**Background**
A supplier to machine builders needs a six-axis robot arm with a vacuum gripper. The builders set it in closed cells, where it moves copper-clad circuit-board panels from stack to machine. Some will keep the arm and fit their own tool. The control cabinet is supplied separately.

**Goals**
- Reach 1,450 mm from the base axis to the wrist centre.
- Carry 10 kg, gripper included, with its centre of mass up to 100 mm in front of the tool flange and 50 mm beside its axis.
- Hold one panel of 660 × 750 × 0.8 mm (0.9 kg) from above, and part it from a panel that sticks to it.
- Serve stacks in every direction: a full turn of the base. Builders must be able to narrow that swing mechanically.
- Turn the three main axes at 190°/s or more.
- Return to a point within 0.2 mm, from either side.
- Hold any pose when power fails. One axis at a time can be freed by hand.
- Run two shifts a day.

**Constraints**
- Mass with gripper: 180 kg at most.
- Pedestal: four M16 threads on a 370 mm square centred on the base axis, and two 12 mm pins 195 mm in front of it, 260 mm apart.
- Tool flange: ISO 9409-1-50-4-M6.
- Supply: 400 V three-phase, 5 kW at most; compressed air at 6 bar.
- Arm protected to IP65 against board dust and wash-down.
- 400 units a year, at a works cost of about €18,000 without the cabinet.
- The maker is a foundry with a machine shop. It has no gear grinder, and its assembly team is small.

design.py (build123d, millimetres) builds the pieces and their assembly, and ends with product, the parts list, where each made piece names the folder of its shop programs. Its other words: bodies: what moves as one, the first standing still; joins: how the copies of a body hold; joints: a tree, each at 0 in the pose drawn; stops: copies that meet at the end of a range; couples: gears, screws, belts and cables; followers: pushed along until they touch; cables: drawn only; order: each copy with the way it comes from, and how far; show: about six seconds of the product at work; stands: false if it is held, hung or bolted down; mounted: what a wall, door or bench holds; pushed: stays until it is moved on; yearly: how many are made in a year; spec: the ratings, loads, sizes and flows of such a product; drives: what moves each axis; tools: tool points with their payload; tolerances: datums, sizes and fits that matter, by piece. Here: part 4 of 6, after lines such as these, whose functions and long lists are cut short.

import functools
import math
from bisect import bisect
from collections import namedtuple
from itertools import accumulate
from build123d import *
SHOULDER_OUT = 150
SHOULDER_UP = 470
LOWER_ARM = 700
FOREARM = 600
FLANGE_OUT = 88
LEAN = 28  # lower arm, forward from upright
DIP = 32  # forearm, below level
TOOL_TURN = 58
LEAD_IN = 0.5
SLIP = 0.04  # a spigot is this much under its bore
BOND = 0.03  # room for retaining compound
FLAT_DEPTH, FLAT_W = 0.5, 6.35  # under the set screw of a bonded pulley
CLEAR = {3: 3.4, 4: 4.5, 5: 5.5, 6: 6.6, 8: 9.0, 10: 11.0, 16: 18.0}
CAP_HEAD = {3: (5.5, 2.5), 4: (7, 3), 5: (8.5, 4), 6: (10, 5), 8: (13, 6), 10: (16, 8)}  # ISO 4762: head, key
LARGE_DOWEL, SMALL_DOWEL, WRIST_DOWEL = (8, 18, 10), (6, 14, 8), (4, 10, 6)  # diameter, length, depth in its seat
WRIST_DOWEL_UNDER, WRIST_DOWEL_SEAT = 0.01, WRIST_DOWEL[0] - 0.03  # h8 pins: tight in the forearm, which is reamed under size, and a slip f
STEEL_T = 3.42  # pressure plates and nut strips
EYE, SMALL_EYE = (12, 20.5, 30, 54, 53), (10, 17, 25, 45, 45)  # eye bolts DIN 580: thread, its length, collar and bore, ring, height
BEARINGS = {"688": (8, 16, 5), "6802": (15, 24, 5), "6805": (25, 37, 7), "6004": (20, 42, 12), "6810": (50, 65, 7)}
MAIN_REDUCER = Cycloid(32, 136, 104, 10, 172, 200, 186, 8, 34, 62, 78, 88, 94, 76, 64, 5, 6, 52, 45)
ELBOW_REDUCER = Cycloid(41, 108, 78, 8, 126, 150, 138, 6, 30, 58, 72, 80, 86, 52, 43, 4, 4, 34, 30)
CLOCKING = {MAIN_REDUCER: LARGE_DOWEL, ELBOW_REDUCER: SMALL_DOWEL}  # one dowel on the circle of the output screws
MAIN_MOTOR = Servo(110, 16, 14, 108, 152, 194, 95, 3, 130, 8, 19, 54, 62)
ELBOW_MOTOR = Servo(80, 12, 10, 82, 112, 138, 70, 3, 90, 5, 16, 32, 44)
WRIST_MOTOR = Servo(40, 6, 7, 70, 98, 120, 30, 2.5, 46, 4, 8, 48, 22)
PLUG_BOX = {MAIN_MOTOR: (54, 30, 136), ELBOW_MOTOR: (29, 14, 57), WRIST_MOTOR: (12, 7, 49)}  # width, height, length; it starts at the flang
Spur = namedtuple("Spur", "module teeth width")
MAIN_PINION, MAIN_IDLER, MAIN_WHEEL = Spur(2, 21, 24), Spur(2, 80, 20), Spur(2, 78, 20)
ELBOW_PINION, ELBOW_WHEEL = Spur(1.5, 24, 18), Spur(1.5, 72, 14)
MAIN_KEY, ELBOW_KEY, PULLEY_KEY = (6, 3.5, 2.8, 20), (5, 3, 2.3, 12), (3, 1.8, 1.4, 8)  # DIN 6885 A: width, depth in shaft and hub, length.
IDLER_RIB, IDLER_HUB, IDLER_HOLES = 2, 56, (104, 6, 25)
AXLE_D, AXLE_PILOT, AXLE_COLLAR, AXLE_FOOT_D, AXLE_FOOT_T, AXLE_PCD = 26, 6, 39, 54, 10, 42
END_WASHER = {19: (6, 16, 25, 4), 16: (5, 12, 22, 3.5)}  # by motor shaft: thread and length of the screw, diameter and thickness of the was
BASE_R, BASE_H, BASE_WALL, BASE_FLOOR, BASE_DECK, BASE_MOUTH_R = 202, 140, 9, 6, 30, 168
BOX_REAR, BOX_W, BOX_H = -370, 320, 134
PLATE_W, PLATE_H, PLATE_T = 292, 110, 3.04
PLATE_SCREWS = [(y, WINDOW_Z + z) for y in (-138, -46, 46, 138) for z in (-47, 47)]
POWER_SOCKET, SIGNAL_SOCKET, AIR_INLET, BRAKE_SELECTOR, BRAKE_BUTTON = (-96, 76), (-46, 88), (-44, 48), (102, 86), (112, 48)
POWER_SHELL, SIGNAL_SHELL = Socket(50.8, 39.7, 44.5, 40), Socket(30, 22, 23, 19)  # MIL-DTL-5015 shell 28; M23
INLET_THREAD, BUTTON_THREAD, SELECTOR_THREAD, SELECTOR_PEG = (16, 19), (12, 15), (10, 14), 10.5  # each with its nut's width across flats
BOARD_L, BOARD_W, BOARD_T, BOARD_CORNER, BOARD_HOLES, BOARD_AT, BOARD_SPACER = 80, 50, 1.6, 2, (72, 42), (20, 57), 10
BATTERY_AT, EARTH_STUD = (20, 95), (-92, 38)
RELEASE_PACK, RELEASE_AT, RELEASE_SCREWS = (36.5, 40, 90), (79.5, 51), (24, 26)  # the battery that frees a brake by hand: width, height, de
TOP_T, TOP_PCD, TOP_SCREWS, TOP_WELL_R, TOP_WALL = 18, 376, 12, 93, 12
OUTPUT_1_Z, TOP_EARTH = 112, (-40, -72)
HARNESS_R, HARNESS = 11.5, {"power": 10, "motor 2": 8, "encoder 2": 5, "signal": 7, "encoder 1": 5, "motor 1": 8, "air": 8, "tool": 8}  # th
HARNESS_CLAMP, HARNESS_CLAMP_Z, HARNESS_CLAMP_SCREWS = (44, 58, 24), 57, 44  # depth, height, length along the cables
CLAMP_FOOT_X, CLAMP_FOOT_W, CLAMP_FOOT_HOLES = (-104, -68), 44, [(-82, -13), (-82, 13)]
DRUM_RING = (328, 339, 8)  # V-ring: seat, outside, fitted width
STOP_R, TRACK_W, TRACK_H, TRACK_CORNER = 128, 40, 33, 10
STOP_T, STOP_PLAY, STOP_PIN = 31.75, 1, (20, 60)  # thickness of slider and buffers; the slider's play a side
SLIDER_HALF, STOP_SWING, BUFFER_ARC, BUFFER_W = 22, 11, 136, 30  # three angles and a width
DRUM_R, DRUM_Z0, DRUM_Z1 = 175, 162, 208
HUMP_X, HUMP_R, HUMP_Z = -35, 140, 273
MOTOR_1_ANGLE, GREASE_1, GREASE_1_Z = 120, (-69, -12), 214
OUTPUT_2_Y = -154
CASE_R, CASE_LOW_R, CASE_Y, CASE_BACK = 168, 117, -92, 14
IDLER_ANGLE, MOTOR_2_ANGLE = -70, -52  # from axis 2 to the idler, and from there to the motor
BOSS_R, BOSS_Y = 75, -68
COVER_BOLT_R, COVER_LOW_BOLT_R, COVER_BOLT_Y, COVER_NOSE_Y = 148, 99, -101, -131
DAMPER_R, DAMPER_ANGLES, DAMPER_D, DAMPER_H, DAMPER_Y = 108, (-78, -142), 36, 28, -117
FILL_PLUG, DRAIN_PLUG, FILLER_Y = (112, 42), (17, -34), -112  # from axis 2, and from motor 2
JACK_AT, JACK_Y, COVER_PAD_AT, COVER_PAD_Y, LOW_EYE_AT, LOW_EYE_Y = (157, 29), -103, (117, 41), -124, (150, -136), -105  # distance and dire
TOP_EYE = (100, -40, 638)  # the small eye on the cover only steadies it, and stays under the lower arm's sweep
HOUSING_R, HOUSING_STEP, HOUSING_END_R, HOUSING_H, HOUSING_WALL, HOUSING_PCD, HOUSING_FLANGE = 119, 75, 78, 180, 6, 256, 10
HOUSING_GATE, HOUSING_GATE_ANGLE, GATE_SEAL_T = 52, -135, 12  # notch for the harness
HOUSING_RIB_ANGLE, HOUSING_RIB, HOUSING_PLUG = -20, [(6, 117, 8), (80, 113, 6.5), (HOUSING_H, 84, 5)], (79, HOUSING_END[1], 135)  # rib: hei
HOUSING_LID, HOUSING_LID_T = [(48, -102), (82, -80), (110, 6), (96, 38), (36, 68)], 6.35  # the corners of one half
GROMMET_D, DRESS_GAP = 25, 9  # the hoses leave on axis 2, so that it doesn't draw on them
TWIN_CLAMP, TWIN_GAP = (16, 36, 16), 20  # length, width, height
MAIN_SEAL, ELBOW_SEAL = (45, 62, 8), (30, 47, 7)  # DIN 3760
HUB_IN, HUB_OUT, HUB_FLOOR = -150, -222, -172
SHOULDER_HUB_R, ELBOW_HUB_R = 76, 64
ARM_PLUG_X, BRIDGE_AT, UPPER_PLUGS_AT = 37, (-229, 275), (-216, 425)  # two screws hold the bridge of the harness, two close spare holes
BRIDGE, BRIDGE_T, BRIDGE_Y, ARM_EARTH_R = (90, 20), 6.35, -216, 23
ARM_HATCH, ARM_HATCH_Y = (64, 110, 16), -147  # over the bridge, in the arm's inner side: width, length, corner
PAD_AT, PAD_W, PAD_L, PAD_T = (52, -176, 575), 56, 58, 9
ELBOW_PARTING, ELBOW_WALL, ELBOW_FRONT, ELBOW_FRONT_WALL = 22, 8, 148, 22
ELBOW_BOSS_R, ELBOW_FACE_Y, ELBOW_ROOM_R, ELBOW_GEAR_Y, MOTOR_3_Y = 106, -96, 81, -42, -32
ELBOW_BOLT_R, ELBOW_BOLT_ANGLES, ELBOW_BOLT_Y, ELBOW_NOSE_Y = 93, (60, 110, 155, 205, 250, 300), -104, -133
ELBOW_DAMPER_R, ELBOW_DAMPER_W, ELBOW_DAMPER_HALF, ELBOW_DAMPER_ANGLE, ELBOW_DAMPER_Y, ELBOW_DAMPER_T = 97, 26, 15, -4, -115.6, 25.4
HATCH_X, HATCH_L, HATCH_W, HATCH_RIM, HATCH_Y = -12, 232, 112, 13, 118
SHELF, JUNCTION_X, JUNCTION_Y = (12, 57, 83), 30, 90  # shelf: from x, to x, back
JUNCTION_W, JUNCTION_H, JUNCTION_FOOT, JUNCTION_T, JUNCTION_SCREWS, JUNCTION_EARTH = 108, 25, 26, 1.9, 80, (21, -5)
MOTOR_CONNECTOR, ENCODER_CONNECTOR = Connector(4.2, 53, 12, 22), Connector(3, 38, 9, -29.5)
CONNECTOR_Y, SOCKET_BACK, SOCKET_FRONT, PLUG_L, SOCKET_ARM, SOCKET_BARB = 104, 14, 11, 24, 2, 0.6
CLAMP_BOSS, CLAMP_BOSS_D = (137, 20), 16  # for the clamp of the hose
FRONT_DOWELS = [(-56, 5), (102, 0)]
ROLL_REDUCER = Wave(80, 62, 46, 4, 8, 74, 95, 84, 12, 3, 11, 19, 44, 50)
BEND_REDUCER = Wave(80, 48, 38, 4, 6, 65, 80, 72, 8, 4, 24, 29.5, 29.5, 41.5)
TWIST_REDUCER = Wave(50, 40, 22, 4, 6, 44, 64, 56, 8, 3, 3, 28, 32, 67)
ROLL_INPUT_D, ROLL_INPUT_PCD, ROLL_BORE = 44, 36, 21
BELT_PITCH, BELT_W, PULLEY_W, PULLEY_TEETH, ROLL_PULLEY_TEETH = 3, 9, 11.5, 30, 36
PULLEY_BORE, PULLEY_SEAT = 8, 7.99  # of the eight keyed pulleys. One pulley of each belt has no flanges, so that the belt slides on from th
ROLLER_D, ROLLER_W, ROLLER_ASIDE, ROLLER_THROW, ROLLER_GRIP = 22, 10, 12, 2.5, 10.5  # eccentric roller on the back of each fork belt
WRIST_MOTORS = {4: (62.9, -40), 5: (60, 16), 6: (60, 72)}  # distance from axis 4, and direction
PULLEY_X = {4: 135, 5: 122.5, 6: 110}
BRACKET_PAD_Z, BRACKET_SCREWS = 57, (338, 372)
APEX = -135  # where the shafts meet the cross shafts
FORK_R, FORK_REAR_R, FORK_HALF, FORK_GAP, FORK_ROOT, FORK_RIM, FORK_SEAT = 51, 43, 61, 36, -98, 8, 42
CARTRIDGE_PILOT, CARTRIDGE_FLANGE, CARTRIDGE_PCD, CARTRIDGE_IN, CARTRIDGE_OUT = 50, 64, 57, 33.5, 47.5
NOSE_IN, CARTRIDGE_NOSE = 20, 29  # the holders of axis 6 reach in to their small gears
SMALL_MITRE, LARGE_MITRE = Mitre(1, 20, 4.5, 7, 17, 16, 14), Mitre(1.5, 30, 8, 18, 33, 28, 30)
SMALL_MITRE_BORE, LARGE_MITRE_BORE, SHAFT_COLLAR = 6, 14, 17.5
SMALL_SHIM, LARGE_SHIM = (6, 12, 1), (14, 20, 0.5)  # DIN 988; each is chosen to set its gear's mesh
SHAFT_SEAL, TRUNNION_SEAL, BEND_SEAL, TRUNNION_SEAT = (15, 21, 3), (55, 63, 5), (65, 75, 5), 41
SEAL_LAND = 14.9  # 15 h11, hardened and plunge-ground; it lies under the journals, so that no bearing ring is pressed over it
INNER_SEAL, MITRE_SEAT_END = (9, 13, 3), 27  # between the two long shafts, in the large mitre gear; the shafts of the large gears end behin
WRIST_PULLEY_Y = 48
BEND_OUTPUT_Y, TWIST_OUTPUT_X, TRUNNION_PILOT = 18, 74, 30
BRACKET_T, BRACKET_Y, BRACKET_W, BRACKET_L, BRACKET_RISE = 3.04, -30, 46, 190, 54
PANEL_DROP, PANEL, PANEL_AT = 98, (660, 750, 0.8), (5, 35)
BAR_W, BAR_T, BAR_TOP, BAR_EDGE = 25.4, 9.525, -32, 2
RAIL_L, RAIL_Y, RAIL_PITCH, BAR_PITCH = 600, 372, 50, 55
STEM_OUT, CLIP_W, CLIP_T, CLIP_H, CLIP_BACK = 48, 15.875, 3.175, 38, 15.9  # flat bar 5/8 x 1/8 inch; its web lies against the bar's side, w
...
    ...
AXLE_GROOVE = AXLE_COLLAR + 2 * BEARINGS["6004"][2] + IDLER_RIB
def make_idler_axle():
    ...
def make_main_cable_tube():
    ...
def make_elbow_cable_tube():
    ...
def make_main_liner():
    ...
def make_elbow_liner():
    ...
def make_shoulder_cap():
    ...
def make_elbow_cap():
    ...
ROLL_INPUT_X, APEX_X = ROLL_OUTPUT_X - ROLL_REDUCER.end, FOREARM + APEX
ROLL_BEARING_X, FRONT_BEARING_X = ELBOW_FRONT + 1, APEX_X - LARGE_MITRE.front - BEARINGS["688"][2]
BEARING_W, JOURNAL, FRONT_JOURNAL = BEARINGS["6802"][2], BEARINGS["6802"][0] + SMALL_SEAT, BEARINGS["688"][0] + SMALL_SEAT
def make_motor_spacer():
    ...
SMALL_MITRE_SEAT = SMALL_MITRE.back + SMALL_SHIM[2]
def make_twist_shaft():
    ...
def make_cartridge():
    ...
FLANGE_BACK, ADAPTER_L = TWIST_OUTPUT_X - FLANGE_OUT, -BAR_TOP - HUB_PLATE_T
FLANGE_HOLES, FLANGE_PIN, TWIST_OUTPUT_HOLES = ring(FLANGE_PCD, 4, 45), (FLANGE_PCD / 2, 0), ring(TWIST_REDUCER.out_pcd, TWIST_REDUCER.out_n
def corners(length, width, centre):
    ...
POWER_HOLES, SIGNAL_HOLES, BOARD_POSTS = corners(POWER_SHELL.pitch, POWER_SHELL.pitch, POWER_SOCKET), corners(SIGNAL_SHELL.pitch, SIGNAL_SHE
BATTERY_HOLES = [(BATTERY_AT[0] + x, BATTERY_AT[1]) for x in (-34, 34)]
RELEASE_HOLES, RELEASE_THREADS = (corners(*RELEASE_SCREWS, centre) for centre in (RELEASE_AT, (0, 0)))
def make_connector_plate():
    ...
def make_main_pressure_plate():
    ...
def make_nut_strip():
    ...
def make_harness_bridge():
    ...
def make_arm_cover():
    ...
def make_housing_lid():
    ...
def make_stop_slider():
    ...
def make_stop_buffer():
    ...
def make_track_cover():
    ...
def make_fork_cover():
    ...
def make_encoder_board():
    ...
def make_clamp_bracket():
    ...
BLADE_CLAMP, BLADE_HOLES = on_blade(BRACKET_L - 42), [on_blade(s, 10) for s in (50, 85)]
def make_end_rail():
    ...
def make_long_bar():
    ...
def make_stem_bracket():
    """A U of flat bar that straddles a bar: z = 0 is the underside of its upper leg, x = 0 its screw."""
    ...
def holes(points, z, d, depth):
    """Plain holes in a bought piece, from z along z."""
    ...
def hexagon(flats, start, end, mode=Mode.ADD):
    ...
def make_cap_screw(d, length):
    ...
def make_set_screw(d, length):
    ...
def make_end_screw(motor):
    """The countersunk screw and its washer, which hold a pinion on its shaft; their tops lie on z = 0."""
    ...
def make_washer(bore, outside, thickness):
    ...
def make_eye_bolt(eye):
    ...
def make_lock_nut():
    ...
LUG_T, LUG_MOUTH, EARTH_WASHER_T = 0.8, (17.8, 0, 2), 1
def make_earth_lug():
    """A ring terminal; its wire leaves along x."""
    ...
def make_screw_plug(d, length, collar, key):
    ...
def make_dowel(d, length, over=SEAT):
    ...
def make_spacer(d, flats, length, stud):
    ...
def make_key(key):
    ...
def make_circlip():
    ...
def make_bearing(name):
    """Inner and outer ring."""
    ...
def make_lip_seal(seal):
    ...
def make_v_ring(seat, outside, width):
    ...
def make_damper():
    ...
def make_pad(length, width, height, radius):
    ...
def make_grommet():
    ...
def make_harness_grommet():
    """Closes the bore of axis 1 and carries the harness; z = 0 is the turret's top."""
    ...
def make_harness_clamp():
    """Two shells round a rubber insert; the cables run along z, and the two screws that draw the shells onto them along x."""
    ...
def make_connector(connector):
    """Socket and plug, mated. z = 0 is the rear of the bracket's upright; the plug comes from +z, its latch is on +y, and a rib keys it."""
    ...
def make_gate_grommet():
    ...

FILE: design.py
def make_cycloid(unit):
    """Case, output and input of a hollow cycloidal reducer; the output face lies on z = 0 and looks up."""
    spigot = unit.body_d - 2 * SLIP
    with BuildPart() as case:
        turned([(unit.out_d + 1, -unit.nose), (spigot, -unit.nose, 1), (spigot, -unit.seat), (unit.flange_d, -unit.seat, LEAD_IN), (unit.flange_d, -unit.back, LEAD_IN),
                (spigot, -unit.back), (spigot, -unit.rear, 1), (unit.out_d + 1, -unit.rear)])
        holes(flange_holes(unit), -unit.seat, CLEAR[unit.flange_m], unit.seat - unit.back)
    with BuildPart() as output:
        turned([(unit.tube_d, 0), (unit.out_d - SLIP, 0, LEAD_IN), (unit.out_d - SLIP, 1 - unit.rear), (unit.in_d + 0.1, 1 - unit.rear), (unit.in_d + 0.1, -unit.nose - 10), (unit.in_d + 8, -unit.nose - 10),
                (unit.in_d + 8, -unit.nose), (unit.bore, -unit.nose), (unit.bore, -20), (unit.tube_d, -20)])
        holes(output_holes(unit), 0, unit.out_m, -2 * unit.out_m)
        holes([(unit.out_pcd / 2, 0)], 0, CLOCKING[unit][0], -CLOCKING[unit][2])
    with BuildPart() as shaft:
        turned([(unit.bore, -unit.nose - 0.1), (unit.in_d + 7.9, -unit.nose - 0.1), (unit.in_d + 7.9, -unit.nose - 9.9), (unit.in_d - 0.02, -unit.nose - 9.9), (unit.in_d - 0.02, -unit.end, LEAD_IN), (unit.bore, -unit.end)])
        holes(ring(unit.in_pcd, unit.in_n), -unit.end, unit.in_m, 3 * unit.in_m)
    return case.part, output.part, shaft.part

def make_servo(motor, key=None, pinion=None):
    """Stator, rotor, brake and encoder; the flange face lies on z = 0, the shaft points up, the plugs toward +y."""
    half, cavity, bore = motor.side / 2, 0.72 * motor.side, motor.shaft_d + 4
    plug_w, plug_h, plug_l = PLUG_BOX[motor]
    with BuildPart() as stator:
        extrude(oblong(motor.side, motor.side, motor.corner / 2), -motor.flange)
        flat = (motor.pcd - CAP_HEAD[motor.m][0] - 1) / math.sqrt(2) - half  # the body's corners are cut away for the screws
        extrude(outline([polar(s * flat, a + 90, polar(half, a)) for a in (0, 90, 180, 270) for s in (-1, 1)]), -motor.brake)
        holes(motor_holes(motor), 0, CLEAR[motor.m], -motor.flange)
        rod(motor.pilot_d - 0.02, 0, motor.pilot_h)
        with Locations((0, half + plug_h / 2, -motor.flange)):
            Box(plug_w, plug_h, plug_l, align=DOWN)
        rod(bore + 0.2, -motor.brake, motor.pilot_h, Mode.SUBTRACT)
        rod(motor.rotor_d + 1, 9 - motor.stack, -motor.flange - 5, Mode.SUBTRACT)
        rod(cavity, -motor.brake, -motor.stack, Mode.SUBTRACT)
    with BuildPart() as rotor:
        shoulder, tip = (motor.shaft_l - pinion.width, motor.shaft_l - 0.5) if key else (motor.pilot_h, motor.shaft_l)  # an end washer bears on the pinion, not on the shaft
        turned([(0, -motor.brake - 10), (bore, -motor.brake - 10), (bore, 10 - motor.stack), (motor.rotor_d, 10 - motor.stack), (motor.rotor_d, -motor.flange - 6), (bore, -motor.flange - 6), (bore, shoulder),
                (motor.shaft_d, shoulder), (motor.shaft_d, tip, LEAD_IN), (0, tip)])
        if key:
            add(key_seat(motor, key, pinion) * make_key(key), mode=Mode.SUBTRACT)
            holes([(0, 0)], tip, END_WASHER[motor.shaft_d][0], -END_WASHER[motor.shaft_d][1])
        else:
            machine([keyseat(PULLEY_X[6] - MOTOR_PLATE_X, PULLEY_X[4] - MOTOR_PLATE_X)])
    brake = lathe_piece([(bore + 0.2, -motor.stack), (cavity, -motor.stack), (cavity, 2 - motor.brake), (bore + 0.2, 2 - motor.brake)])
    with BuildPart() as encoder:
        turned([(0, -motor.length), (0.86 * motor.side, -motor.length, motor.corner / 2), (0.86 * motor.side, -motor.brake), (bore + 0.2, -motor.brake), (bore + 0.2, -motor.brake - 11), (0, -motor.brake - 11)])
        with Locations((0, 0.45 * motor.side, -motor.brake - 10)):
            Box(0.25 * motor.side, 0.25 * motor.side, 16)
    return stator.part, rotor.part, brake, encoder.part


def key_seat(motor, key, pinion):
    return Location(Plane((motor.shaft_d / 2 - key[1], 0, motor.shaft_l - pinion.width / 2), Y, X))


def make_strain_wave(unit, output_points):
    """Case, output and input of a strain-wave unit; the output face lies on z = 0 and looks up."""
    hollow, deep = unit is ROLL_REDUCER, 16
    shaft_d = 26 if hollow else 12
    with BuildPart() as case:
        rod(unit.body_d - SLIP, -unit.rear, -unit.nose)
        rod(unit.flange_d, -unit.seat, -unit.front)
        points = ring(unit.flange_pcd, unit.flange_n, {ROLL_REDUCER: 15, BEND_REDUCER: 0, TWIST_REDUCER: 22.5}[unit])
        holes(points, 0, CLEAR[3], -unit.seat)
        if unit is TWIST_REDUCER:
            holes(points, 0, 6, -unit.front - 3)
        rod(unit.out_d + 0.6, -deep - 0.3, 0, Mode.SUBTRACT)
        rod(shaft_d + 0.6, -unit.rear, 0, Mode.SUBTRACT)
    with BuildPart() as output:
        turned([(shaft_d + 0.6, -deep), (unit.out_d - SLIP, -deep), (unit.out_d - SLIP, 0, LEAD_IN), (shaft_d + 0.6, 0)] if hollow else
               [(0, -12), (shaft_d + 0.6, -12), (shaft_d + 0.6, -deep), (unit.out_d - SLIP, -deep), (unit.out_d - SLIP, 0, LEAD_IN), (0, 0)])
        holes(output_points, 0, unit.out_m, -11)
        if hollow:
            holes([ROLL_PIN], 0, WRIST_DOWEL[0], -WRIST_DOWEL[2])
    with BuildPart() as shaft:
        if hollow:
            turned([(ROLL_BORE, -1), (shaft_d, -1), (shaft_d, -unit.rear - 0.4), (ROLL_INPUT_D, -unit.rear - 0.4), (ROLL_INPUT_D, -unit.end), (24, -unit.end), (24, 2.5 - unit.end), (ROLL_BORE, 2.5 - unit.end)])
            holes(ring(ROLL_INPUT_PCD, 4), -unit.end, 3, unit.end - unit.rear - 0.4)
        else:
            tip, shoulder = (PULLEY_SEAT, PULLEY_W) if unit is BEND_REDUCER else (SMALL_MITRE_BORE - BOND, SMALL_MITRE_SEAT - SMALL_MITRE.front)
            turned([(0, -13), (shaft_d, -13), (shaft_d, shoulder - unit.end), (tip, shoulder - unit.end), (tip, -unit.end, LEAD_IN), (0, -unit.end)])
            if unit is BEND_REDUCER:
                machine([keyseat(-unit.end)])
    return case.part, output.part, shaft.part


def make_mitre(gear, bores):
    """A ground zerol mitre gear: its apex at the origin, its back up, a tooth on +x. Its teeth are drawn straight"""
    m, r, root2 = gear.module, gear.module * gear.teeth / 2, math.sqrt(2)
    cone, virtual, far = r * root2, Spur(m, gear.teeth * root2, 0), 2 * r
    levels = [(h, root2 * flank(virtual, cone + h)) for h in (-1.2 * m, -0.7 * m, 0, 0.5 * m, m)]
    side_view = [(h, -a) for h, a in levels] + levels[::-1]
    rim = [Vector(*polar(far * math.tan(math.pi / 4 + math.atan(h / cone)), 360 * k / gear.teeth + a), far) for k in range(gear.teeth) for h, a in side_view]
    teeth = Solid(Shell([Face(Wire.make_polygon(rim)), *[Face(Wire.make_polygon([(0, 0, 0), b, a])) for a, b in zip(rim, rim[1:] + rim[:1])]])).fix()
    toe, out, low = 1 - gear.face / cone, 1.3 * m / root2, 2 * m / root2
    with BuildPart() as mitre:
        spun([(0, gear.front), (toe * r - (gear.front - toe * r), gear.front), (toe * (r + out), toe * (r - out)), (r + out, r - out), (r - low, r + low), (gear.hub_d / 2, r + low), (gear.hub_d / 2, gear.back), (0, gear.back)])
        add(teeth, mode=Mode.INTERSECT)
        for d, start, end in bores:
            rod(d, start, end, Mode.SUBTRACT)
        with Locations(facing(Z * gear.screw, X)):
            rod(3, 0, gear.hub_d / 2, Mode.SUBTRACT)
    return mitre.part


def pulley_r(teeth):
    return teeth * BELT_PITCH / (2 * math.pi) - 0.38


def make_pulley(teeth, bore, flanged=True):
    """Its set screw lies on +x, over the keyway if it has one."""
    r, flange = pulley_r(teeth), 1 if flanged else 0
    with BuildPart() as pulley:
        turned([(bore, 0), (2 * r, 0, LEAD_IN), (2 * r, PULLEY_W, LEAD_IN), (bore, PULLEY_W)])
        holes(ring(2 * r - 0.6, teeth, 180 / teeth), flange, 1.8, PULLEY_W - 2 * flange)
        for z in (0, PULLEY_W - flange) if flanged else ():
            turned([(bore + 6, z), (2 * r + 3.6, z), (2 * r + 3.6, z + flange), (bore + 6, z + flange)])
        if bore == PULLEY_BORE:
            Box(bore / 2 + PULLEY_KEY[2], PULLEY_KEY[0], PULLEY_W, align=(Align.MIN, Align.CENTER, Align.MIN), mode=Mode.SUBTRACT)
        with Locations(facing(Vector(0, 0, PULLEY_W / 2), X)):
            rod(3, 0, r + 2, Mode.SUBTRACT)
    return pulley.part


def make_belt(first, second, distance, rollers=()):
    """Round a pulley at the origin and one on +x, and under the rollers; its teeth are left off."""
    back, gap = 1.3, 0.02
    band = [hull(((0, 0), pulley_r(first) + t), ((distance, 0), pulley_r(second) + t), *[(at, t - back - gap - ROLLER_D / 2) for at in rollers]).outer_wire() for t in (back, gap)]
    with BuildPart() as belt:
        extrude(Pos(0, 0, (PULLEY_W - BELT_W) / 2) * Face(band[0], band[1:]), BELT_W, dir=Z)
    return belt.part


def make_tensioner():
    """The eccentric hub and the roller that runs on it, about the roller's axis; z = 0 is the seat."""
    low = WRIST_PULLEY_Y + (PULLEY_W - ROLLER_W) / 2 - FORK_SEAT
    high = low + ROLLER_W
    with BuildPart() as hub:
        turned([(0, 0), (18, 0, LEAD_IN), (18, low - 0.1), (16, low - 0.1), (16, high + 0.1), (18, high + 0.1), (18, high + 1, 0.3), (0, high + 1)])
        holes([(ROLLER_THROW, 0)], 0, CLEAR[4], ROLLER_GRIP)
        holes([(ROLLER_THROW, 0)], ROLLER_GRIP, 7.6, high)
        extrude(Pos(-4.7, 0, high - 3) * outline(ring(3.5, 6, 30)), 4, mode=Mode.SUBTRACT)  # for the key that turns it
    return hub.part, lathe_piece([(16.1, low), (ROLLER_D, low, 0.3), (ROLLER_D, high, 0.3), (16.1, high)])


def make_socket(flange, pitch, barrel, tail):
    with BuildPart() as socket:
        extrude(oblong(flange, flange, 4), 3)
        holes(corners(pitch, pitch, (0, 0)), 0, CLEAR[3], 3)
        rod(barrel, 3, 24)
        rod(tail, -16, 0)
        rod(barrel - 4, 10, 24, Mode.SUBTRACT)
        with Locations((0, barrel / 2 - 2.5, 17)):
            Box(3, 3, 14)
    return socket.part


def make_air_inlet():
    thread, flats = INLET_THREAD
    with BuildPart() as fitting:
        hexagon(flats, 0, 5)
        rod(15, 5, 14)
        rod(thread, -20, 0)
        rod(HARNESS["air"] + 0.2, -20, 14, Mode.SUBTRACT)
    return fitting.part


def make_brake_button():
    """The button lies 6 deep in its guard collar."""
    return lathe_piece([(0, -20), (BUTTON_THREAD[0], -20), (BUTTON_THREAD[0], 0), (22, 0), (22, 14, LEAD_IN), (18, 14), (18, 4), (11, 4), (11, 8, 1), (0, 8)])


def make_brake_selector():
    """Body and knob; z = 0 is the outside of the plate."""
    with BuildPart() as switch:
        rod(26, -PLATE_T - 17, -PLATE_T)
        rod(SELECTOR_THREAD[0], -PLATE_T, 5)
        with Locations((SELECTOR_PEG, 0)):
            rod(2.8, -PLATE_T, -1)
        rod(6.05, -12, 5, Mode.SUBTRACT)
    with BuildPart() as knob:
        turned([(0, -12), (6, -12), (6, 5.2), (20, 5.2), (20, 9, 1), (0, 9)])
        extrude(Pos(0, 0, 9) * hull(((-5, 0), 3.5), ((7, 0), 1.5)), 9, dir=Z)
    return switch.part, knob.part


def make_panel_nut(thread, flats):
    with BuildPart() as nut:
        hexagon(flats, 0, 3)
        rod(thread, 0, 3, Mode.SUBTRACT)
    return nut.part


def make_lugged_block(length, width, height, pitch, screw, lug=3):
    """A unit along x with a screw lug at each end."""
    with BuildPart() as block:
        extrude(oblong(length, width, 2), height)
        extrude(oblong(pitch + 2.4 * screw, width, 2), lug)
        holes([(-pitch / 2, 0), (pitch / 2, 0)], 0, CLEAR[screw], lug)
    return block.part


def make_release_battery():
    """It stands on the connector plate, z = 0, and is screwed on from outside."""
    width, height, depth = RELEASE_PACK
    with BuildPart() as pack:
        extrude(oblong(width, height, 2), depth)
        holes(RELEASE_THREADS, 0, 3, 6)
    return pack.part


def make_ejector():
    with BuildPart() as ejector:
        add(make_lugged_block(84, 20, 26, EJECTOR_SCREWS, 4))
        with Locations((-24, 0, 26), (-4, 0, 26)):  # supply and blow-off valves
            Box(16, 16, 16, align=UP)
        with Locations((24, 0, 26)):  # vacuum switch
            Box(28, 18, 10, align=UP)
        with Locations((EJECTOR_INLET, 0)):  # port for compressed air
            rod(9.8, 26, 42)
    return ejector.part


PORT_X = [16 * (k - (MANIFOLD_PORTS - 1) / 2) for k in range(MANIFOLD_PORTS)]


def make_manifold():
    with BuildPart() as manifold:
        add(make_lugged_block(92, 16, 20, 2 * BAR_PITCH, 4))
        with Locations(*[(x, 0, 20) for x in PORT_X]):
            rod(11, 0, 8)
        holes([(x, 0) for x in PORT_X], 28, TUBE_D + 0.2, -14)
    return manifold.part


TWIN_SEAT = TWIN_CLAMP[2] - 4


def make_twin_clamp(*names):
    """Two shells that one screw draws onto two lines along x; they are drawn closed"""
    length, width, height = TWIN_CLAMP
    with BuildPart() as clamp:
        extrude(oblong(length, width, 3), height)
        for s, name in zip((-1, 1), names):
            with Locations(facing(Vector(-length / 2, s * TWIN_GAP / 2, height / 2), X)):
                rod(HARNESS[name], 0, length, Mode.SUBTRACT)
        rod(CLEAR[5], 0, height, Mode.SUBTRACT)
        rod(9, TWIN_SEAT, height, Mode.SUBTRACT)
    return clamp.part


def make_cable_tie():
    """Round the air hose and the tool cable, which run along z."""
    with BuildPart() as tie:
        extrude(slot((0, 0), 0, (-DRESS_GAP / 2, DRESS_GAP / 2), HARNESS["air"] + 2.6), 2.4, both=True)
        with Locations((0, HARNESS["air"] / 2 + 3)):
            Box(7, 5, 8)
        holes(ring(DRESS_GAP, 2), -4, HARNESS["air"], 8)
    return tie.part


CUP_TOP, STEM_NECK, STEM_BARB, PLUNGER_D = CUP_H - PANEL_DROP - BAR_TOP, 5, 6.2, 6


def make_stem():
    """Body and plunger of a sprung cup holder, pushed right out by the spring inside; its top bears under the bracket's upper leg on z = 0."""
    nut = CUP_TOP + 4
    end = nut + STEM_STROKE
    head = end + 2 * PLUNGER_D
    room = head + STEM_STROKE + 7
    holder = lathe_piece([(PLUNGER_D + 0.05, end), (STEM_D, end, 0.3), (STEM_D, 0, 0.3), (5, 0), (5, -7), (2.5, -7), (2.5, room), (PLUNGER_D + 1.3, room), (PLUNGER_D + 1.3, head), (PLUNGER_D + 0.05, head)])
    with BuildPart() as plunger:
        turned([(0, CUP_TOP - 7), (STEM_NECK - 0.4, CUP_TOP - 7), (STEM_BARB, CUP_TOP - 4), (STEM_NECK, CUP_TOP - 4), (STEM_NECK, CUP_TOP), (PLUNGER_D, CUP_TOP), (PLUNGER_D, head),
                (PLUNGER_D + 1.25, head), (PLUNGER_D + 1.25, head + 2), (0, head + 2)])
        hexagon(11, CUP_TOP, nut)
        rod(2.5, CUP_TOP - 7, 0, Mode.SUBTRACT)
    return holder, plunger.part


def make_cup():
    fold, waist = -8.5, -12.5
    return lathe_piece([(STEM_NECK - 0.06, 0), (12, 0, 1), (12, -5), (CUP_D - 1.6, fold), (12, waist), (CUP_D, 0.7 - CUP_H), (CUP_D, -CUP_H), (CUP_D - 2, -CUP_H), (9.4, waist), (CUP_D - 4.4, fold),
                        (STEM_BARB, -5.5), (STEM_BARB, -4), (STEM_NECK - 0.06, -4)])


FITTING_H, FITTING_THREAD = 19, 9


def make_push_in_fitting():
    with BuildPart() as fitting:
        turned([(2.5, -FITTING_THREAD), (5, -FITTING_THREAD, 0.4), (5, 0), (11, 0), (11, FITTING_H - 2.5, 0.6), (8, FITTING_H - 2.5), (8, FITTING_H - 1.4), (10, FITTING_H - 1.4), (10, FITTING_H), (TUBE_D + 0.2, FITTING_H), (TUBE_D + 0.2, 5), (2.5, 5)])
        hexagon(12, 0, 4)
        rod(2.5, -FITTING_THREAD, 5, Mode.SUBTRACT)
    return fitting.part


HOSE_PATH = [(0, 0, -12), (45, 2, -9), (92, 5, -5), (114, -6, -6), (110, -34, -15), (92, -66, -27), (76, -92, -37)]


def make_air_hose():
    """A segmented blow-off hose, bent toward the panel's corner, and its nozzle; placed like a stem."""
    path = Edge.make_spline([Vector(p) for p in HOSE_PATH])
    count = round(path.length / 12)
    beads, way = [path.position_at(k / count) for k in range(count + 1)], path.tangent_at(1)
    with BuildPart() as hose:
        hexagon(12, -19, 0)
        with Locations(*beads[1:]):
            Sphere(7.2)
        rod(5, -7, 0, Mode.SUBTRACT)
    with BuildPart() as nozzle:
        with Locations(facing(beads[-1], way)):
            Cone(8, 3, 40, align=UP)
        with Locations(beads[-1]):
            Sphere(7.2, mode=Mode.SUBTRACT)
    return hose.part, nozzle.part


def make_panel():
    with BuildPart() as panel:
        Box(*PANEL, align=DOWN)
    return panel.part


ARM = Pos(SHOULDER_OUT, 0, SHOULDER_UP) * Rot(0, LEAN, 0)
ELBOW = ARM * Pos(0, 0, LOWER_ARM) * Rot(0, DIP - LEAN, 0)
FORK = ELBOW * Pos(FOREARM, 0, 0)
WRIST = FORK * Rot(0, 90 - DIP, 0)
TOOL = Pos(FORK.position) * Pos(0, 0, -FLANGE_OUT) * Rot(0, 0, TOOL_TURN)
FLANGE = TOOL * Rot(180, 0, 0)
WORLD = Location()


def row(frame, points, way, piece):
    return [frame * facing(p, way) * piece for p in points]


def screws(frame, points, way, d, length):
    return row(frame, points, way, make_cap_screw(d, length))


def station(at, way, aside):
    """A place on a run of cables: z looks along it, x as nearly as it can toward aside."""
    way = Vector(way).normalized()
    return facing(Vector(at), way, aside - way * aside.dot(way))


# Seats of the drives; gears are turned so that they stand in mesh
REDUCERS = [facing(Vector(0, 0, OUTPUT_1_Z), -Z), facing(at_y(OUTPUT_2_Y, [AXIS_2])[0], -Y), ELBOW * facing(at_y(OUTPUT_2_Y)[0], -Y)]
OUTPUTS = [REDUCERS[0], ARM * facing(at_y(OUTPUT_2_Y)[0], -Y)]
INPUTS = [facing(Vector(0, 0, OUTPUT_1_Z), -Z, heading(Plane.XY, MOTOR_1_ANGLE)), facing(at_y(OUTPUT_2_Y, [AXIS_2])[0], -Y, heading(side(0), IDLER_ANGLE)), ELBOW * facing(at_y(OUTPUT_2_Y)[0], -Y, -X)]
WHEELS = [place * Pos(0, 0, -unit.end) * Rot(180, 0, 0) for place, unit in zip(INPUTS, (MAIN_REDUCER, MAIN_REDUCER, ELBOW_REDUCER))]
MOTORS = [facing(at_z(MOTOR_1_Z, [MOTOR_1])[0], -Z, -heading(Plane.XY, MOTOR_1_ANGLE)), facing(at_y(0, [MOTOR_2])[0], -Y), ELBOW * facing(at_y(MOTOR_3_Y, [MOTOR_3])[0], -Y)]
ROTORS = [MOTORS[0] * Rot(0, 0, 180), MOTORS[1] * Rot(0, 0, MOTOR_2_ANGLE + 180), MOTORS[2] * Rot(0, 0, 180 / ELBOW_PINION.teeth)]
IDLER_Y = CASE_Y + AXLE_COLLAR + BEARINGS["6004"][2] + IDLER_RIB / 2
IDLER_SEAT = facing(at_y(IDLER_Y, [IDLER])[0], Y, heading(side(0), IDLER_ANGLE + 180 / MAIN_IDLER.teeth))
SHAFTS = ELBOW * across(0).location
SMALL_MOTORS = [ELBOW * facing(at_x(MOTOR_PLATE_X, [MOTORS_456[axis]])[0], X, heading(across(0), WRIST_MOTORS[axis][1] - 45)) for axis in (4, 5, 6)]
ROLL_UNIT, BEND_UNIT = SHAFTS * Pos(0, 0, ROLL_OUTPUT_X), FORK * facing(at_y(BEND_OUTPUT_Y)[0], -Y)
BEND_OUTPUT, TWIST_UNIT = WRIST * facing(at_y(BEND_OUTPUT_Y)[0], -Y), WRIST * facing(at_x(TWIST_OUTPUT_X)[0], X)
APEX_AT = Vector(APEX, 0, 0)
HOLDERS = [FORK * facing(APEX_AT, -X), FORK * facing(APEX_AT, Y), FORK * facing(APEX_AT, -Y), WRIST * facing(Vector(), -Y)]  # rear, left, right, trunnion
HOLDER_BEARINGS = [place * Pos(0, 0, z) for place, inner in zip(HOLDERS, 2 * [CARTRIDGE_IN] + 2 * [NOSE_IN]) for z in (inner, CARTRIDGE_OUT - BEARING_W)]
# The ten pulleys: on the drive tube and the outer shaft, bonded; on the three cross shafts, the three motors, the inner shaft and the input of reducer 5, keyed
PULLEYS = [*[SHAFTS * Pos(0, 0, PULLEY_X[axis]) * Rot(0, 0, 180) for axis in (4, 5)], *[place * Pos(0, 0, WRIST_PULLEY_Y) * Rot(0, 0, 90) for place in HOLDERS[1:]],
           *[place * Pos(0, 0, PULLEY_X[axis] - MOTOR_PLATE_X) * Rot(0, 0, 45) for place, axis in zip(SMALL_MOTORS, (4, 5, 6))],
           SHAFTS * Pos(0, 0, PULLEY_X[6]) * Rot(0, 0, 180), FORK * facing(at_y(WRIST_PULLEY_Y)[0], Y, Z)]
FLANGED, PLAIN = (3, 4, 9), (5, 6, 7, 8, 10)  # the keyed ones, by their number
KEY_FLOOR = PULLEY_BORE / 2 - PULLEY_KEY[1]
PULLEY_KEYS = [place * facing(Vector(KEY_FLOOR, 0, PULLEY_W / 2), X) for place in PULLEYS[2:]]
HALF_SMALL, HALF_LARGE = Rot(0, 0, 180 / SMALL_MITRE.teeth), Rot(0, 0, 180 / LARGE_MITRE.teeth)
LARGE_MITRES, SMALL_MITRES = [HOLDERS[0], HOLDERS[1] * HALF_LARGE], [HOLDERS[0], HOLDERS[2] * HALF_SMALL, HOLDERS[3], WRIST * facing(Vector(), X) * HALF_SMALL]
# Where each set screw's tip bears
HUBS_ON_SHAFTS = [(PULLEYS[:1], 25 / 2 - FLAT_DEPTH, PULLEY_W / 2), (PULLEYS[1:2], 15 / 2 - FLAT_DEPTH, PULLEY_W / 2), (PULLEYS[2:], KEY_FLOOR + PULLEY_KEY[0], PULLEY_W / 2),
                  (LARGE_MITRES, (LARGE_MITRE_BORE - BOND) / 2, LARGE_MITRE.screw), (SMALL_MITRES, (SMALL_MITRE_BORE - BOND) / 2, SMALL_MITRE.screw)]
SET_SCREWS = [place * facing(Vector(r, 0, z), X) for places, r, z in HUBS_ON_SHAFTS for place in places]
ROLLERS = [place * Pos(ROLLER_X, ROLLER_ASIDE, FORK_SEAT) for place in HOLDERS[1:3]]
PINION_ENDS = [place * Pos(0, 0, motor.shaft_l + END_WASHER[motor.shaft_d][3]) for place, motor in zip(ROTORS, (MAIN_MOTOR, MAIN_MOTOR, ELBOW_MOTOR))]
PORTS = [(frame, port) for frame, ports in ((WORLD, TURRET_PORTS), (ELBOW, ELBOW_PORTS), (FORK, FORK_PORTS), (WRIST, WRIST_PORTS)) for port in ports]
GREASE_PLUGS = [frame * facing(port.mouth[0], port.way, Y if port.way.Y == 0 else Z) * Pos(0, 0, -1.5) for frame, port in PORTS]
PIN_PAIRS = [(WORLD, at_z(BASE_H - LARGE_DOWEL[2], TOP_DOWELS), Z), (WORLD, at_y(CASE_Y + LARGE_DOWEL[2], COVER_DOWELS), -Y),
             (ELBOW, at_y(ELBOW_FACE_Y + SMALL_DOWEL[2], ELBOW_DOWELS), -Y), (ELBOW, at_x(ELBOW_FRONT - SMALL_DOWEL[2], FRONT_DOWELS), X)]
DOWELS = [frame * facing(seat, way) for frame, pair, way in PIN_PAIRS for seat in pair]
ELBOW_OUTPUT = ARM * facing(at_y(OUTPUT_2_Y, [(0, LOWER_ARM)])[0], -Y)
LARGE_DOWELS = DOWELS[:4] + [place * Pos(MAIN_REDUCER.out_pcd / 2, 0, -LARGE_DOWEL[2]) for place in OUTPUTS]
SMALL_DOWELS = DOWELS[4:] + [FLANGE * Pos(*FLANGE_PIN, z) for z in (-SMALL_DOWEL[1] / 2, ADAPTER_L - SMALL_DOWEL[2])] + [ELBOW_OUTPUT * Pos(ELBOW_REDUCER.out_pcd / 2, 0, -SMALL_DOWEL[2])]
WRIST_DOWELS = [ROLL_UNIT * Pos(*ROLL_PIN, WRIST_DOWEL[2] - WRIST_DOWEL[1]), SHAFTS * Pos(*FORK_PIN, FOREARM_END - WRIST_DOWEL[2])]
TRACK = Pos(0, 0, TRACK_FLOOR)
PLATE = across(BOX_REAR - PLATE_T).location
EARTH_SEATS = [PLATE * Pos(*EARTH_STUD, PLATE_T), facing(at_z(TOP_FLOOR_Z, [TOP_EARTH])[0], -Z, -X), ELBOW_OUTPUT * Pos(0, ARM_EARTH_R, TOP_T + STEEL_T),
               ELBOW * facing(at_y(JUNCTION_Y, [JUNCTION_EARTH])[0], Y, -X)]
LUGS = [EARTH_SEATS[k] * Pos(0, 0, EARTH_WASHER_T + z) * Rot(0, 0, turn) for k, z, turn in ((0, 0, 180), (0, LUG_T, 0), (1, 0, 0), (2, 0, -20), (3, 0, 0))]
HATCH, ARM_COVER_SEAT = ELBOW * side(HATCH_Y + PLATE_T).location, ARM * side(ARM_HATCH_Y + PLATE_T).location
BRACKET = ELBOW * Pos(0, 0, BRACKET_PAD_Z)
CLAMPS = [ELBOW * facing(at_y(HATCH_Y, [CLAMP_BOSS])[0], Y, heading(side(0), 110)), BRACKET * facing(at_y(BRACKET_Y, [BLADE_CLAMP])[0], Y, heading(side(0), 10))]
BRIDGE_SEAT = ARM * facing(Vector(0, BRIDGE_Y, BRIDGE_AT[1]), Y)
TRUNK_CLAMP = BRIDGE_SEAT * Pos(0, 0, BRIDGE_T) * Rot(0, 0, -90)
CLAMP_BRACKET = facing(Vector(CLAMP_FOOT_X[0], 0, TOP_FLOOR_Z), -Z)
# From its clamp the harness lies in a loose turn on its way into axis 1, which leaves it 0.8 m to twist in
BASE_ENTRY, BASE_CLAMP, *BASE_LOOP = [station(at, way, Vector(way).cross(Z)) for at, way in (
    ((-190, -76, HARNESS_CLAMP_Z), X), ((CLAMP_FOOT_X[0] - HARNESS_CLAMP[0] / 2, 0, HARNESS_CLAMP_Z), Y), ((-66, 112, 52), (1, 0.55, 0)), ((70, 116, 46), (1, -0.55, 0)), ((136, 0, 42), -Y),
    ((66, -116, 42), (-1, -0.1, 0)), ((0, -52, 42), Y))]
# The hoses outside hang in a bow of 1.02 m, for a span of 0.84 m with the arm stretched
DRESS_BOW = [station(at, way, X - Z) for at, way in (((168, 258, 526), (0.35, 0.7, 0.65)), ((225, 320, 614), (0.5, 0.5, 0.7)), ((405, 450, 815), (0.65, 0.1, 0.7)), ((520, 335, 915), (0.3, -1, 0.15)))]
# Behind the elbow they lie in a bight: between their two clamps are 0.85 m, of which 0.6 go round the forearm at the end of axis 4's range
DRESS_BIGHT = [ELBOW * station(at, way, aside) for at, way, aside in (((70, 146, 62), (-1, 0.15, 0), Y), ((-48, 196, 60), (-0.4, 1, 0.1), X), ((-10, 246, 88), (1, -0.1, 0.4), -Y), ((62, 162, 134), (0.6, -0.7, 0.4), -Y - Z))]
DRESS_ARCH = [station((700, 98, 1150), (1, -0.4, 0.1), -Z), ELBOW * station((310, 28, 208), (1, -0.35, 0.1), -Z)]
CLIPS = [TOOL * Pos(x, y, BAR_TOP) * Rot(0, 0, turn) for x, y, turn in STEMS + [NOZZLE_AT]]
STEM_SEATS = [place * Pos(STEM_OUT, 0, 0) for place in CLIPS]
HOUSING = facing(at_y(0, [AXIS_2])[0], Y)
LID = HOUSING * Pos(0, 0, HOUSING_H + HOUSING_LID_T)
GATE = HOUSING * Rot(0, 0, -HOUSING_GATE_ANGLE) * across(HOUSING_R - HOUSING_WALL - 1).location
PAD = ARM * facing(Vector(PAD_AT), X)
ELBOW_DAMPER_SEAT = ELBOW * TO_DAMPER * side(ELBOW_DAMPER_Y).location
JUNCTION_SEAT = ELBOW * facing(Vector(JUNCTION_X, JUNCTION_Y, 0), Y)
SOCKETS = {connector: ELBOW * facing(Vector(JUNCTION_X, CONNECTOR_Y, connector.z), X, -Z) for connector in (MOTOR_CONNECTOR, ENCODER_CONNECTOR)}

if __name__ == "__main__":
    main_case, main_output, main_input = make_cycloid(MAIN_REDUCER)
    elbow_case, elbow_output, elbow_input = make_cycloid(ELBOW_REDUCER)
    main_stator, main_rotor, main_brake, main_encoder = make_servo(MAIN_MOTOR, MAIN_KEY, MAIN_PINION)
    elbow_stator, elbow_rotor, elbow_brake, elbow_encoder = make_servo(ELBOW_MOTOR, ELBOW_KEY, ELBOW_PINION)
    wrist_stator, wrist_rotor, wrist_brake, wrist_encoder = make_servo(WRIST_MOTOR)
    roll_case, roll_output, roll_input = make_strain_wave(ROLL_REDUCER, ROLL_OUTPUT_HOLES)
    bend_case, bend_output, bend_input = make_strain_wave(BEND_REDUCER, BEND_OUTPUT_HOLES)

    twist_case, twist_output, twist_input = make_strain_wave(TWIST_REDUCER, TWIST_OUTPUT_HOLES)
    rings = {name: make_bearing(name) for name in BEARINGS}
    main_wheel, main_pinion, main_tube, main_key, main_seal = make_main_wheel(), make_main_pinion(), make_main_cable_tube(), make_key(MAIN_KEY), make_lip_seal(MAIN_SEAL)
    small_mitre = make_mitre(SMALL_MITRE, [(SMALL_MITRE_BORE, 0, SMALL_MITRE.back)])
    large_mitre = make_mitre(LARGE_MITRE, [(LARGE_MITRE_BORE, MITRE_SEAT_END - 0.5, LARGE_MITRE.back), (INNER_SEAL[1], 0, MITRE_SEAT_END), (seat_of("688"), 0, APEX_X - FRONT_BEARING_X)])
    flanged_pulley, plain_pulley, pulley_key, set_screw = make_pulley(PULLEY_TEETH, PULLEY_BORE), make_pulley(PULLEY_TEETH, PULLEY_BORE, flanged=False), make_key(PULLEY_KEY), make_set_screw(3, 4)
    motor_belt, fork_belt = make_belt(PULLEY_TEETH, PULLEY_TEETH, WRIST_MOTORS[5][0]), make_belt(PULLEY_TEETH, PULLEY_TEETH, -APEX, [(ROLLER_X, ROLLER_ASIDE)])
    (tensioner_hub, tensioner_roller), (main_end_screw, main_end_washer), (elbow_end_screw, elbow_end_washer) = make_tensioner(), make_end_screw(MAIN_MOTOR), make_end_screw(ELBOW_MOTOR)
    earth_washer, earth_lug, lock_nut, grease_plug = make_washer(5.3, 10, EARTH_WASHER_T), make_earth_lug(), make_lock_nut(), make_set_screw(8, 10)
    cartridge, twist_shaft, fork_cover, hose_clamp = make_cartridge(), make_twist_shaft(), make_fork_cover(), make_twin_clamp("air", "tool")
    end_rail, long_bar, stem_bracket, (stem, plunger), cup, fitting = make_end_rail(), make_long_bar(), make_stem_bracket(), make_stem(), make_cup(), make_push_in_fitting()
    ejector, manifold, (air_hose, air_nozzle) = make_ejector(), make_manifold(), make_air_hose()
    large_dowel, small_dowel = (make_dowel(*dowel[:2]) for dowel in (LARGE_DOWEL, SMALL_DOWEL))
    wrist_dowel = make_dowel(*WRIST_DOWEL[:2], -WRIST_DOWEL_UNDER)
    main_liner, pressure_plate, motor_spacer, nut_strip, stop_buffer, cable_tie = make_main_liner(), make_main_pressure_plate(), make_motor_spacer(), make_nut_strip(), make_stop_buffer(), make_cable_tie()
    (selector, selector_knob), small_plug, shaft_seal, small_shim, large_shim = make_brake_selector(), make_set_screw(6, 6), make_lip_seal((SEAL_LAND, *SHAFT_SEAL[1:])), make_washer(*SMALL_SHIM), make_washer(*LARGE_SHIM)
    (motor_socket, motor_plug), (encoder_socket, signal_plug) = make_connector(MOTOR_CONNECTOR), make_connector(ENCODER_CONNECTOR)

    assembly = Compound(children=[
        WORLD * make_base(),  # Base-1
        PLATE * make_connector_plate(),  # Connector plate-1
        *screws(PLATE, at_z(0, PLATE_SCREWS), -Z, 5, 10),  # Plate screw
        *row(PLATE, at_z(0, [POWER_SOCKET]), -Z, make_socket(*POWER_SHELL)),  # Power socket
        *row(PLATE, at_z(0, [SIGNAL_SOCKET]), -Z, make_socket(*SIGNAL_SHELL)),  # Signal socket
        *screws(PLATE, at_z(-3, POWER_HOLES + SIGNAL_HOLES), -Z, 3, 6),  # Socket screw
        *row(PLATE, at_z(0, [AIR_INLET]), -Z, make_air_inlet()),  # Air inlet
        *row(PLATE, at_z(0, [BRAKE_BUTTON]), -Z, make_brake_button()),  # Brake release button
        *row(PLATE, at_z(0, [BRAKE_SELECTOR]), -Z, selector),  # Brake selector
        *row(PLATE, at_z(0, [BRAKE_SELECTOR]), -Z, selector_knob),  # Brake selector knob
        *row(PLATE, at_z(PLATE_T, [BRAKE_BUTTON]), Z, make_panel_nut(*BUTTON_THREAD)),  # Panel nut
        *row(PLATE, at_z(PLATE_T, [AIR_INLET]), Z, make_panel_nut(*INLET_THREAD)),  # Inlet nut
        *row(PLATE, at_z(0, [BRAKE_SELECTOR]), -Z, make_panel_nut(*SELECTOR_THREAD)),  # Selector nut
        *row(PLATE, at_z(PLATE_T, BOARD_POSTS), Z, make_spacer(3, 5.5, BOARD_SPACER, 3)),  # Board spacer
        PLATE * Pos(*BOARD_AT, PLATE_T + BOARD_SPACER) * make_encoder_board(),  # Encoder board-1
        *screws(PLATE, at_z(PLATE_T + BOARD_SPACER + BOARD_T, BOARD_POSTS), Z, 3, 6),  # Board screw
        PLATE * Pos(*BATTERY_AT, PLATE_T) * make_lugged_block(58, 17, 17, 68, 3),  # Battery-1
        *screws(PLATE, at_z(PLATE_T + 3, BATTERY_HOLES), Z, 3, 6),  # Battery screw
        PLATE * Pos(*RELEASE_AT, PLATE_T) * make_release_battery(),  # Release battery-1
        *screws(PLATE, at_z(0, RELEASE_HOLES), -Z, 3, 8),  # Release screw
        *screws(PLATE, at_z(0, [EARTH_STUD]), -Z, 5, 14),  # Earth stud
        *[place * earth_washer for place in EARTH_SEATS],  # Earth washer
        *[place * earth_lug for place in LUGS],  # Earth lug
        LUGS[1] * Pos(0, 0, LUG_T) * lock_nut,  # Earth nut-1
        *[s for place in (LUGS[2], LUGS[4]) for s in screws(place, at_z(LUG_T), Z, 5, 10)],  # Earth screw
        *screws(LUGS[3], at_z(LUG_T), Z, 5, 14),  # Arm earth screw
        WORLD * make_base_top(),  # Base top-1
        *screws(WORLD, at_z(TOP_Z, TOP_HOLES), Z, 10, 35),  # Base screw
        *[place * large_dowel for place in LARGE_DOWELS],  # Large dowel
        TRACK * make_stop_slider(),  # Stop slider-1
        TRACK * Pos(STOP_R, 0, 0.5) * make_dowel(*STOP_PIN),  # Stop pin-1
        *[TRACK * Rot(0, 0, s * (TRACK_HALF - BUFFER_ARC / 2)) * stop_buffer for s in (-1, 1)],  # Stop buffer
        Pos(0, 0, TRACK_TOP) * make_track_cover(),  # Track cover-1
        *screws(WORLD, at_z(TOP_Z, TRACK_HOLES), Z, 6, 20),  # Track screw
        Pos(0, 0, DRUM_Z0 - DRUM_RING[2]) * make_v_ring(*DRUM_RING),  # Drum V ring-1
        CLAMP_BRACKET * make_clamp_bracket(),  # Clamp bracket-1
        *screws(WORLD, at_z(TOP_FLOOR_Z - STEEL_T, CLAMP_FOOT_HOLES), -Z, 5, 12),  # Clamp bracket screw
        BASE_CLAMP * make_harness_clamp(),  # Harness clamp-1
        *screws(BASE_CLAMP, at_x(-HARNESS_CLAMP[0] / 2, ring(HARNESS_CLAMP_SCREWS, 2)), -X, 5, 50),  # Harness clamp screw
        WORLD * make_turret(),  # Turret-1
        Pos(0, 0, HUMP_Z - 1) * make_harness_grommet(),  # Harness grommet-1
        *[place * grease_plug for place in GREASE_PLUGS[:6]],  # Grease plug
        *[place * small_plug for place in GREASE_PLUGS[6:]],  # Wrist grease plug
        Pos(TOP_EYE) * make_eye_bolt(EYE),  # Eye bolt-1
        facing(at_y(LOW_EYE_Y, [LOW_EYE])[0], -Y, Z) * make_eye_bolt(SMALL_EYE),  # Small eye bolt-1
        *[place * main_case for place in REDUCERS[:2]],  # Main reducer case
        *[place * main_output for place in OUTPUTS],  # Main reducer output
        *[place * main_input for place in INPUTS[:2]],  # Main reducer input
        *[place * Rot(180, 0, 0) * main_tube for place in REDUCERS[:2]],  # Main cable tube
        *[place * Rot(180, 0, 0) * main_liner for place in OUTPUTS],  # Main liner
        *[place * Pos(0, 0, TOP_T) * pressure_plate for place in OUTPUTS],  # Main pressure plate
        *screws(REDUCERS[0], at_z(-MAIN_REDUCER.seat, flange_holes(MAIN_REDUCER)), Z, 8, 30),  # Main case screw
        *screws(REDUCERS[1], at_z(-MAIN_REDUCER.back, flange_holes(MAIN_REDUCER)), -Z, 8, 30),  # Main case screw
        *[s for place in OUTPUTS for s in screws(place, at_z(TOP_T + STEEL_T, output_holes(MAIN_REDUCER)), Z, 10, 40)],  # Main output screw
        *[place * main_wheel for place in WHEELS[:2]],  # Main wheel
        *[s for place in WHEELS[:2] for s in screws(place, MAIN_WHEEL_CUTS[0].mouth, Z, 5, 30)],  # Main wheel screw
        *[place * main_stator for place in MOTORS[:2]],  # Main motor stator
        *[place * main_rotor for place in ROTORS[:2]],  # Main motor rotor
        *[place * main_brake for place in MOTORS[:2]],  # Main motor brake
        *[place * main_encoder for place in MOTORS[:2]],  # Main motor encoder
        *[place * key_seat(MAIN_MOTOR, MAIN_KEY, MAIN_PINION) * main_key for place in ROTORS[:2]],  # Main key
        *[place * Pos(0, 0, MAIN_MOTOR.shaft_l - MAIN_PINION.width) * main_pinion for place in ROTORS[:2]],  # Main pinion
        *[place * main_end_washer for place in PINION_ENDS[:2]],  # Main end washer
        *[place * main_end_screw for place in PINION_ENDS[:2]],  # Main end screw
        *[s for place in MOTORS[:2] for s in screws(place, at_z(-MAIN_MOTOR.flange, motor_holes(MAIN_MOTOR)), -Z, 8, 25)],  # Main motor screw
        *[place * main_seal for place in (facing(Z * SEAL_1_Z, -Z), REDUCERS[1] * Pos(0, 0, OUTPUT_2_Y + 1))],  # Main lip seal
        WORLD * make_gear_cover(),  # Gear cover-1
        *screws(WORLD, at_y(COVER_BOLT_Y, COVER_BOLTS), -Y, 10, 25),  # Gear cover screw
        *row(WORLD, at_y(CASE_Y, [IDLER]), Y, make_idler_axle()),  # Idler axle
        *screws(WORLD, at_y(CASE_Y + AXLE_FOOT_T, ring(AXLE_PCD, 4, 45, IDLER)), Y, 6, 20),  # Axle screw
        IDLER_SEAT * make_idler(),  # Idler-1
        *[IDLER_SEAT * Pos(0, 0, z) * rings["6004"][0] for z in (-IDLER_RIB / 2 - BEARINGS["6004"][2], IDLER_RIB / 2)],  # Idler bearing inner
        *[IDLER_SEAT * Pos(0, 0, z) * rings["6004"][1] for z in (-IDLER_RIB / 2 - BEARINGS["6004"][2], IDLER_RIB / 2)],  # Idler bearing outer
        *row(WORLD, at_y(CASE_Y + AXLE_GROOVE + 0.05, [IDLER]), Y, make_circlip()),  # Circlip
        *row(WORLD, at_y(FILLER_Y, [FILLER]), -Y, make_screw_plug(12, 12, 17, 6)),  # Filler plug
        *row(WORLD, at_y(BOSS_Y + 1, [DRAIN]), -Y, make_screw_plug(8, 8, 12, 4)),  # Drain plug
        *row(WORLD, at_y(DAMPER_Y, DAMPERS), -Y, make_damper()),  # Shoulder damper
        *screws(WORLD, at_y(DAMPER_Y - 12, DAMPERS), -Y, 8, 25),  # Damper screw
        HOUSING * make_cable_housing(),  # Cable housing-1
        *screws(HOUSING, at_z(HOUSING_FLANGE - 1, HOUSING_HOLES), Z, 6, 16),  # Housing screw
        HOUSING * facing(Vector(HOUSING_PLUG), X) * small_plug,  # Housing plug-1
        LID * Pos(0, 0, -HOUSING_LID_T) * make_housing_lid(),  # Housing lid-1
        *screws(LID, at_z(0, HOUSING_LID_HOLES), Z, 6, 16),  # Lid screw
        LID * make_grommet(),  # Grommet-1
        GATE * make_gate_grommet(),  # Gate grommet-1
        ARM * facing(at_y(HUB_IN)[0], Y) * make_v_ring(MAIN_REDUCER.out_d, 2 * SHOULDER_HUB_R, COVER_NOSE_Y - HUB_IN),  # Shoulder V ring-1
        ARM * make_lower_arm(),  # Lower arm-1
        ARM * facing(at_y(HUB_OUT)[0], -Y) * make_shoulder_cap(),  # Shoulder cap-1
        ARM * facing(at_y(HUB_OUT, [(0, LOWER_ARM)])[0], -Y) * make_elbow_cap(),  # Elbow cap-1
        *screws(ARM, ARM_PLUGS, -Y, 8, 10),  # Blanking screw
        *screws(WORLD, at_y(JACK_Y, [JACK]), -Y, 8, 10),  # Blanking screw
        BRIDGE_SEAT * make_harness_bridge(),  # Harness bridge-1
        *screws(ARM, BRIDGE_SCREWS, -Y, 8, 20),  # Bridge screw
        TRUNK_CLAMP * make_twin_clamp("signal", "power"),  # Trunk clamp-1
        ARM_COVER_SEAT * make_arm_cover(),  # Arm cover-1
        *screws(ARM_COVER_SEAT, at_z(0, ARM_HATCH_SCREWS), -Z, 5, 10),  # Arm cover screw
        PAD * make_pad(PAD_W, PAD_L, PAD_T, 10),  # Arm pad-1
        *screws(PAD, at_z(3), Z, 6, 12),  # Pad screw
        ARM * facing(at_y(HUB_IN, [(0, LOWER_ARM)])[0], Y) * make_v_ring(ELBOW_REDUCER.out_d, 2 * ELBOW_HUB_R, ELBOW_NOSE_Y - HUB_IN),  # Elbow V ring-1
        REDUCERS[2] * elbow_case,  # Elbow reducer case-1
        ELBOW_OUTPUT * elbow_output,  # Elbow reducer output-1
        INPUTS[2] * elbow_input,  # Elbow reducer input-1
        REDUCERS[2] * Rot(180, 0, 0) * make_elbow_cable_tube(),  # Elbow cable tube-1
        ELBOW_OUTPUT * Rot(180, 0, 0) * make_elbow_liner(),  # Elbow liner-1
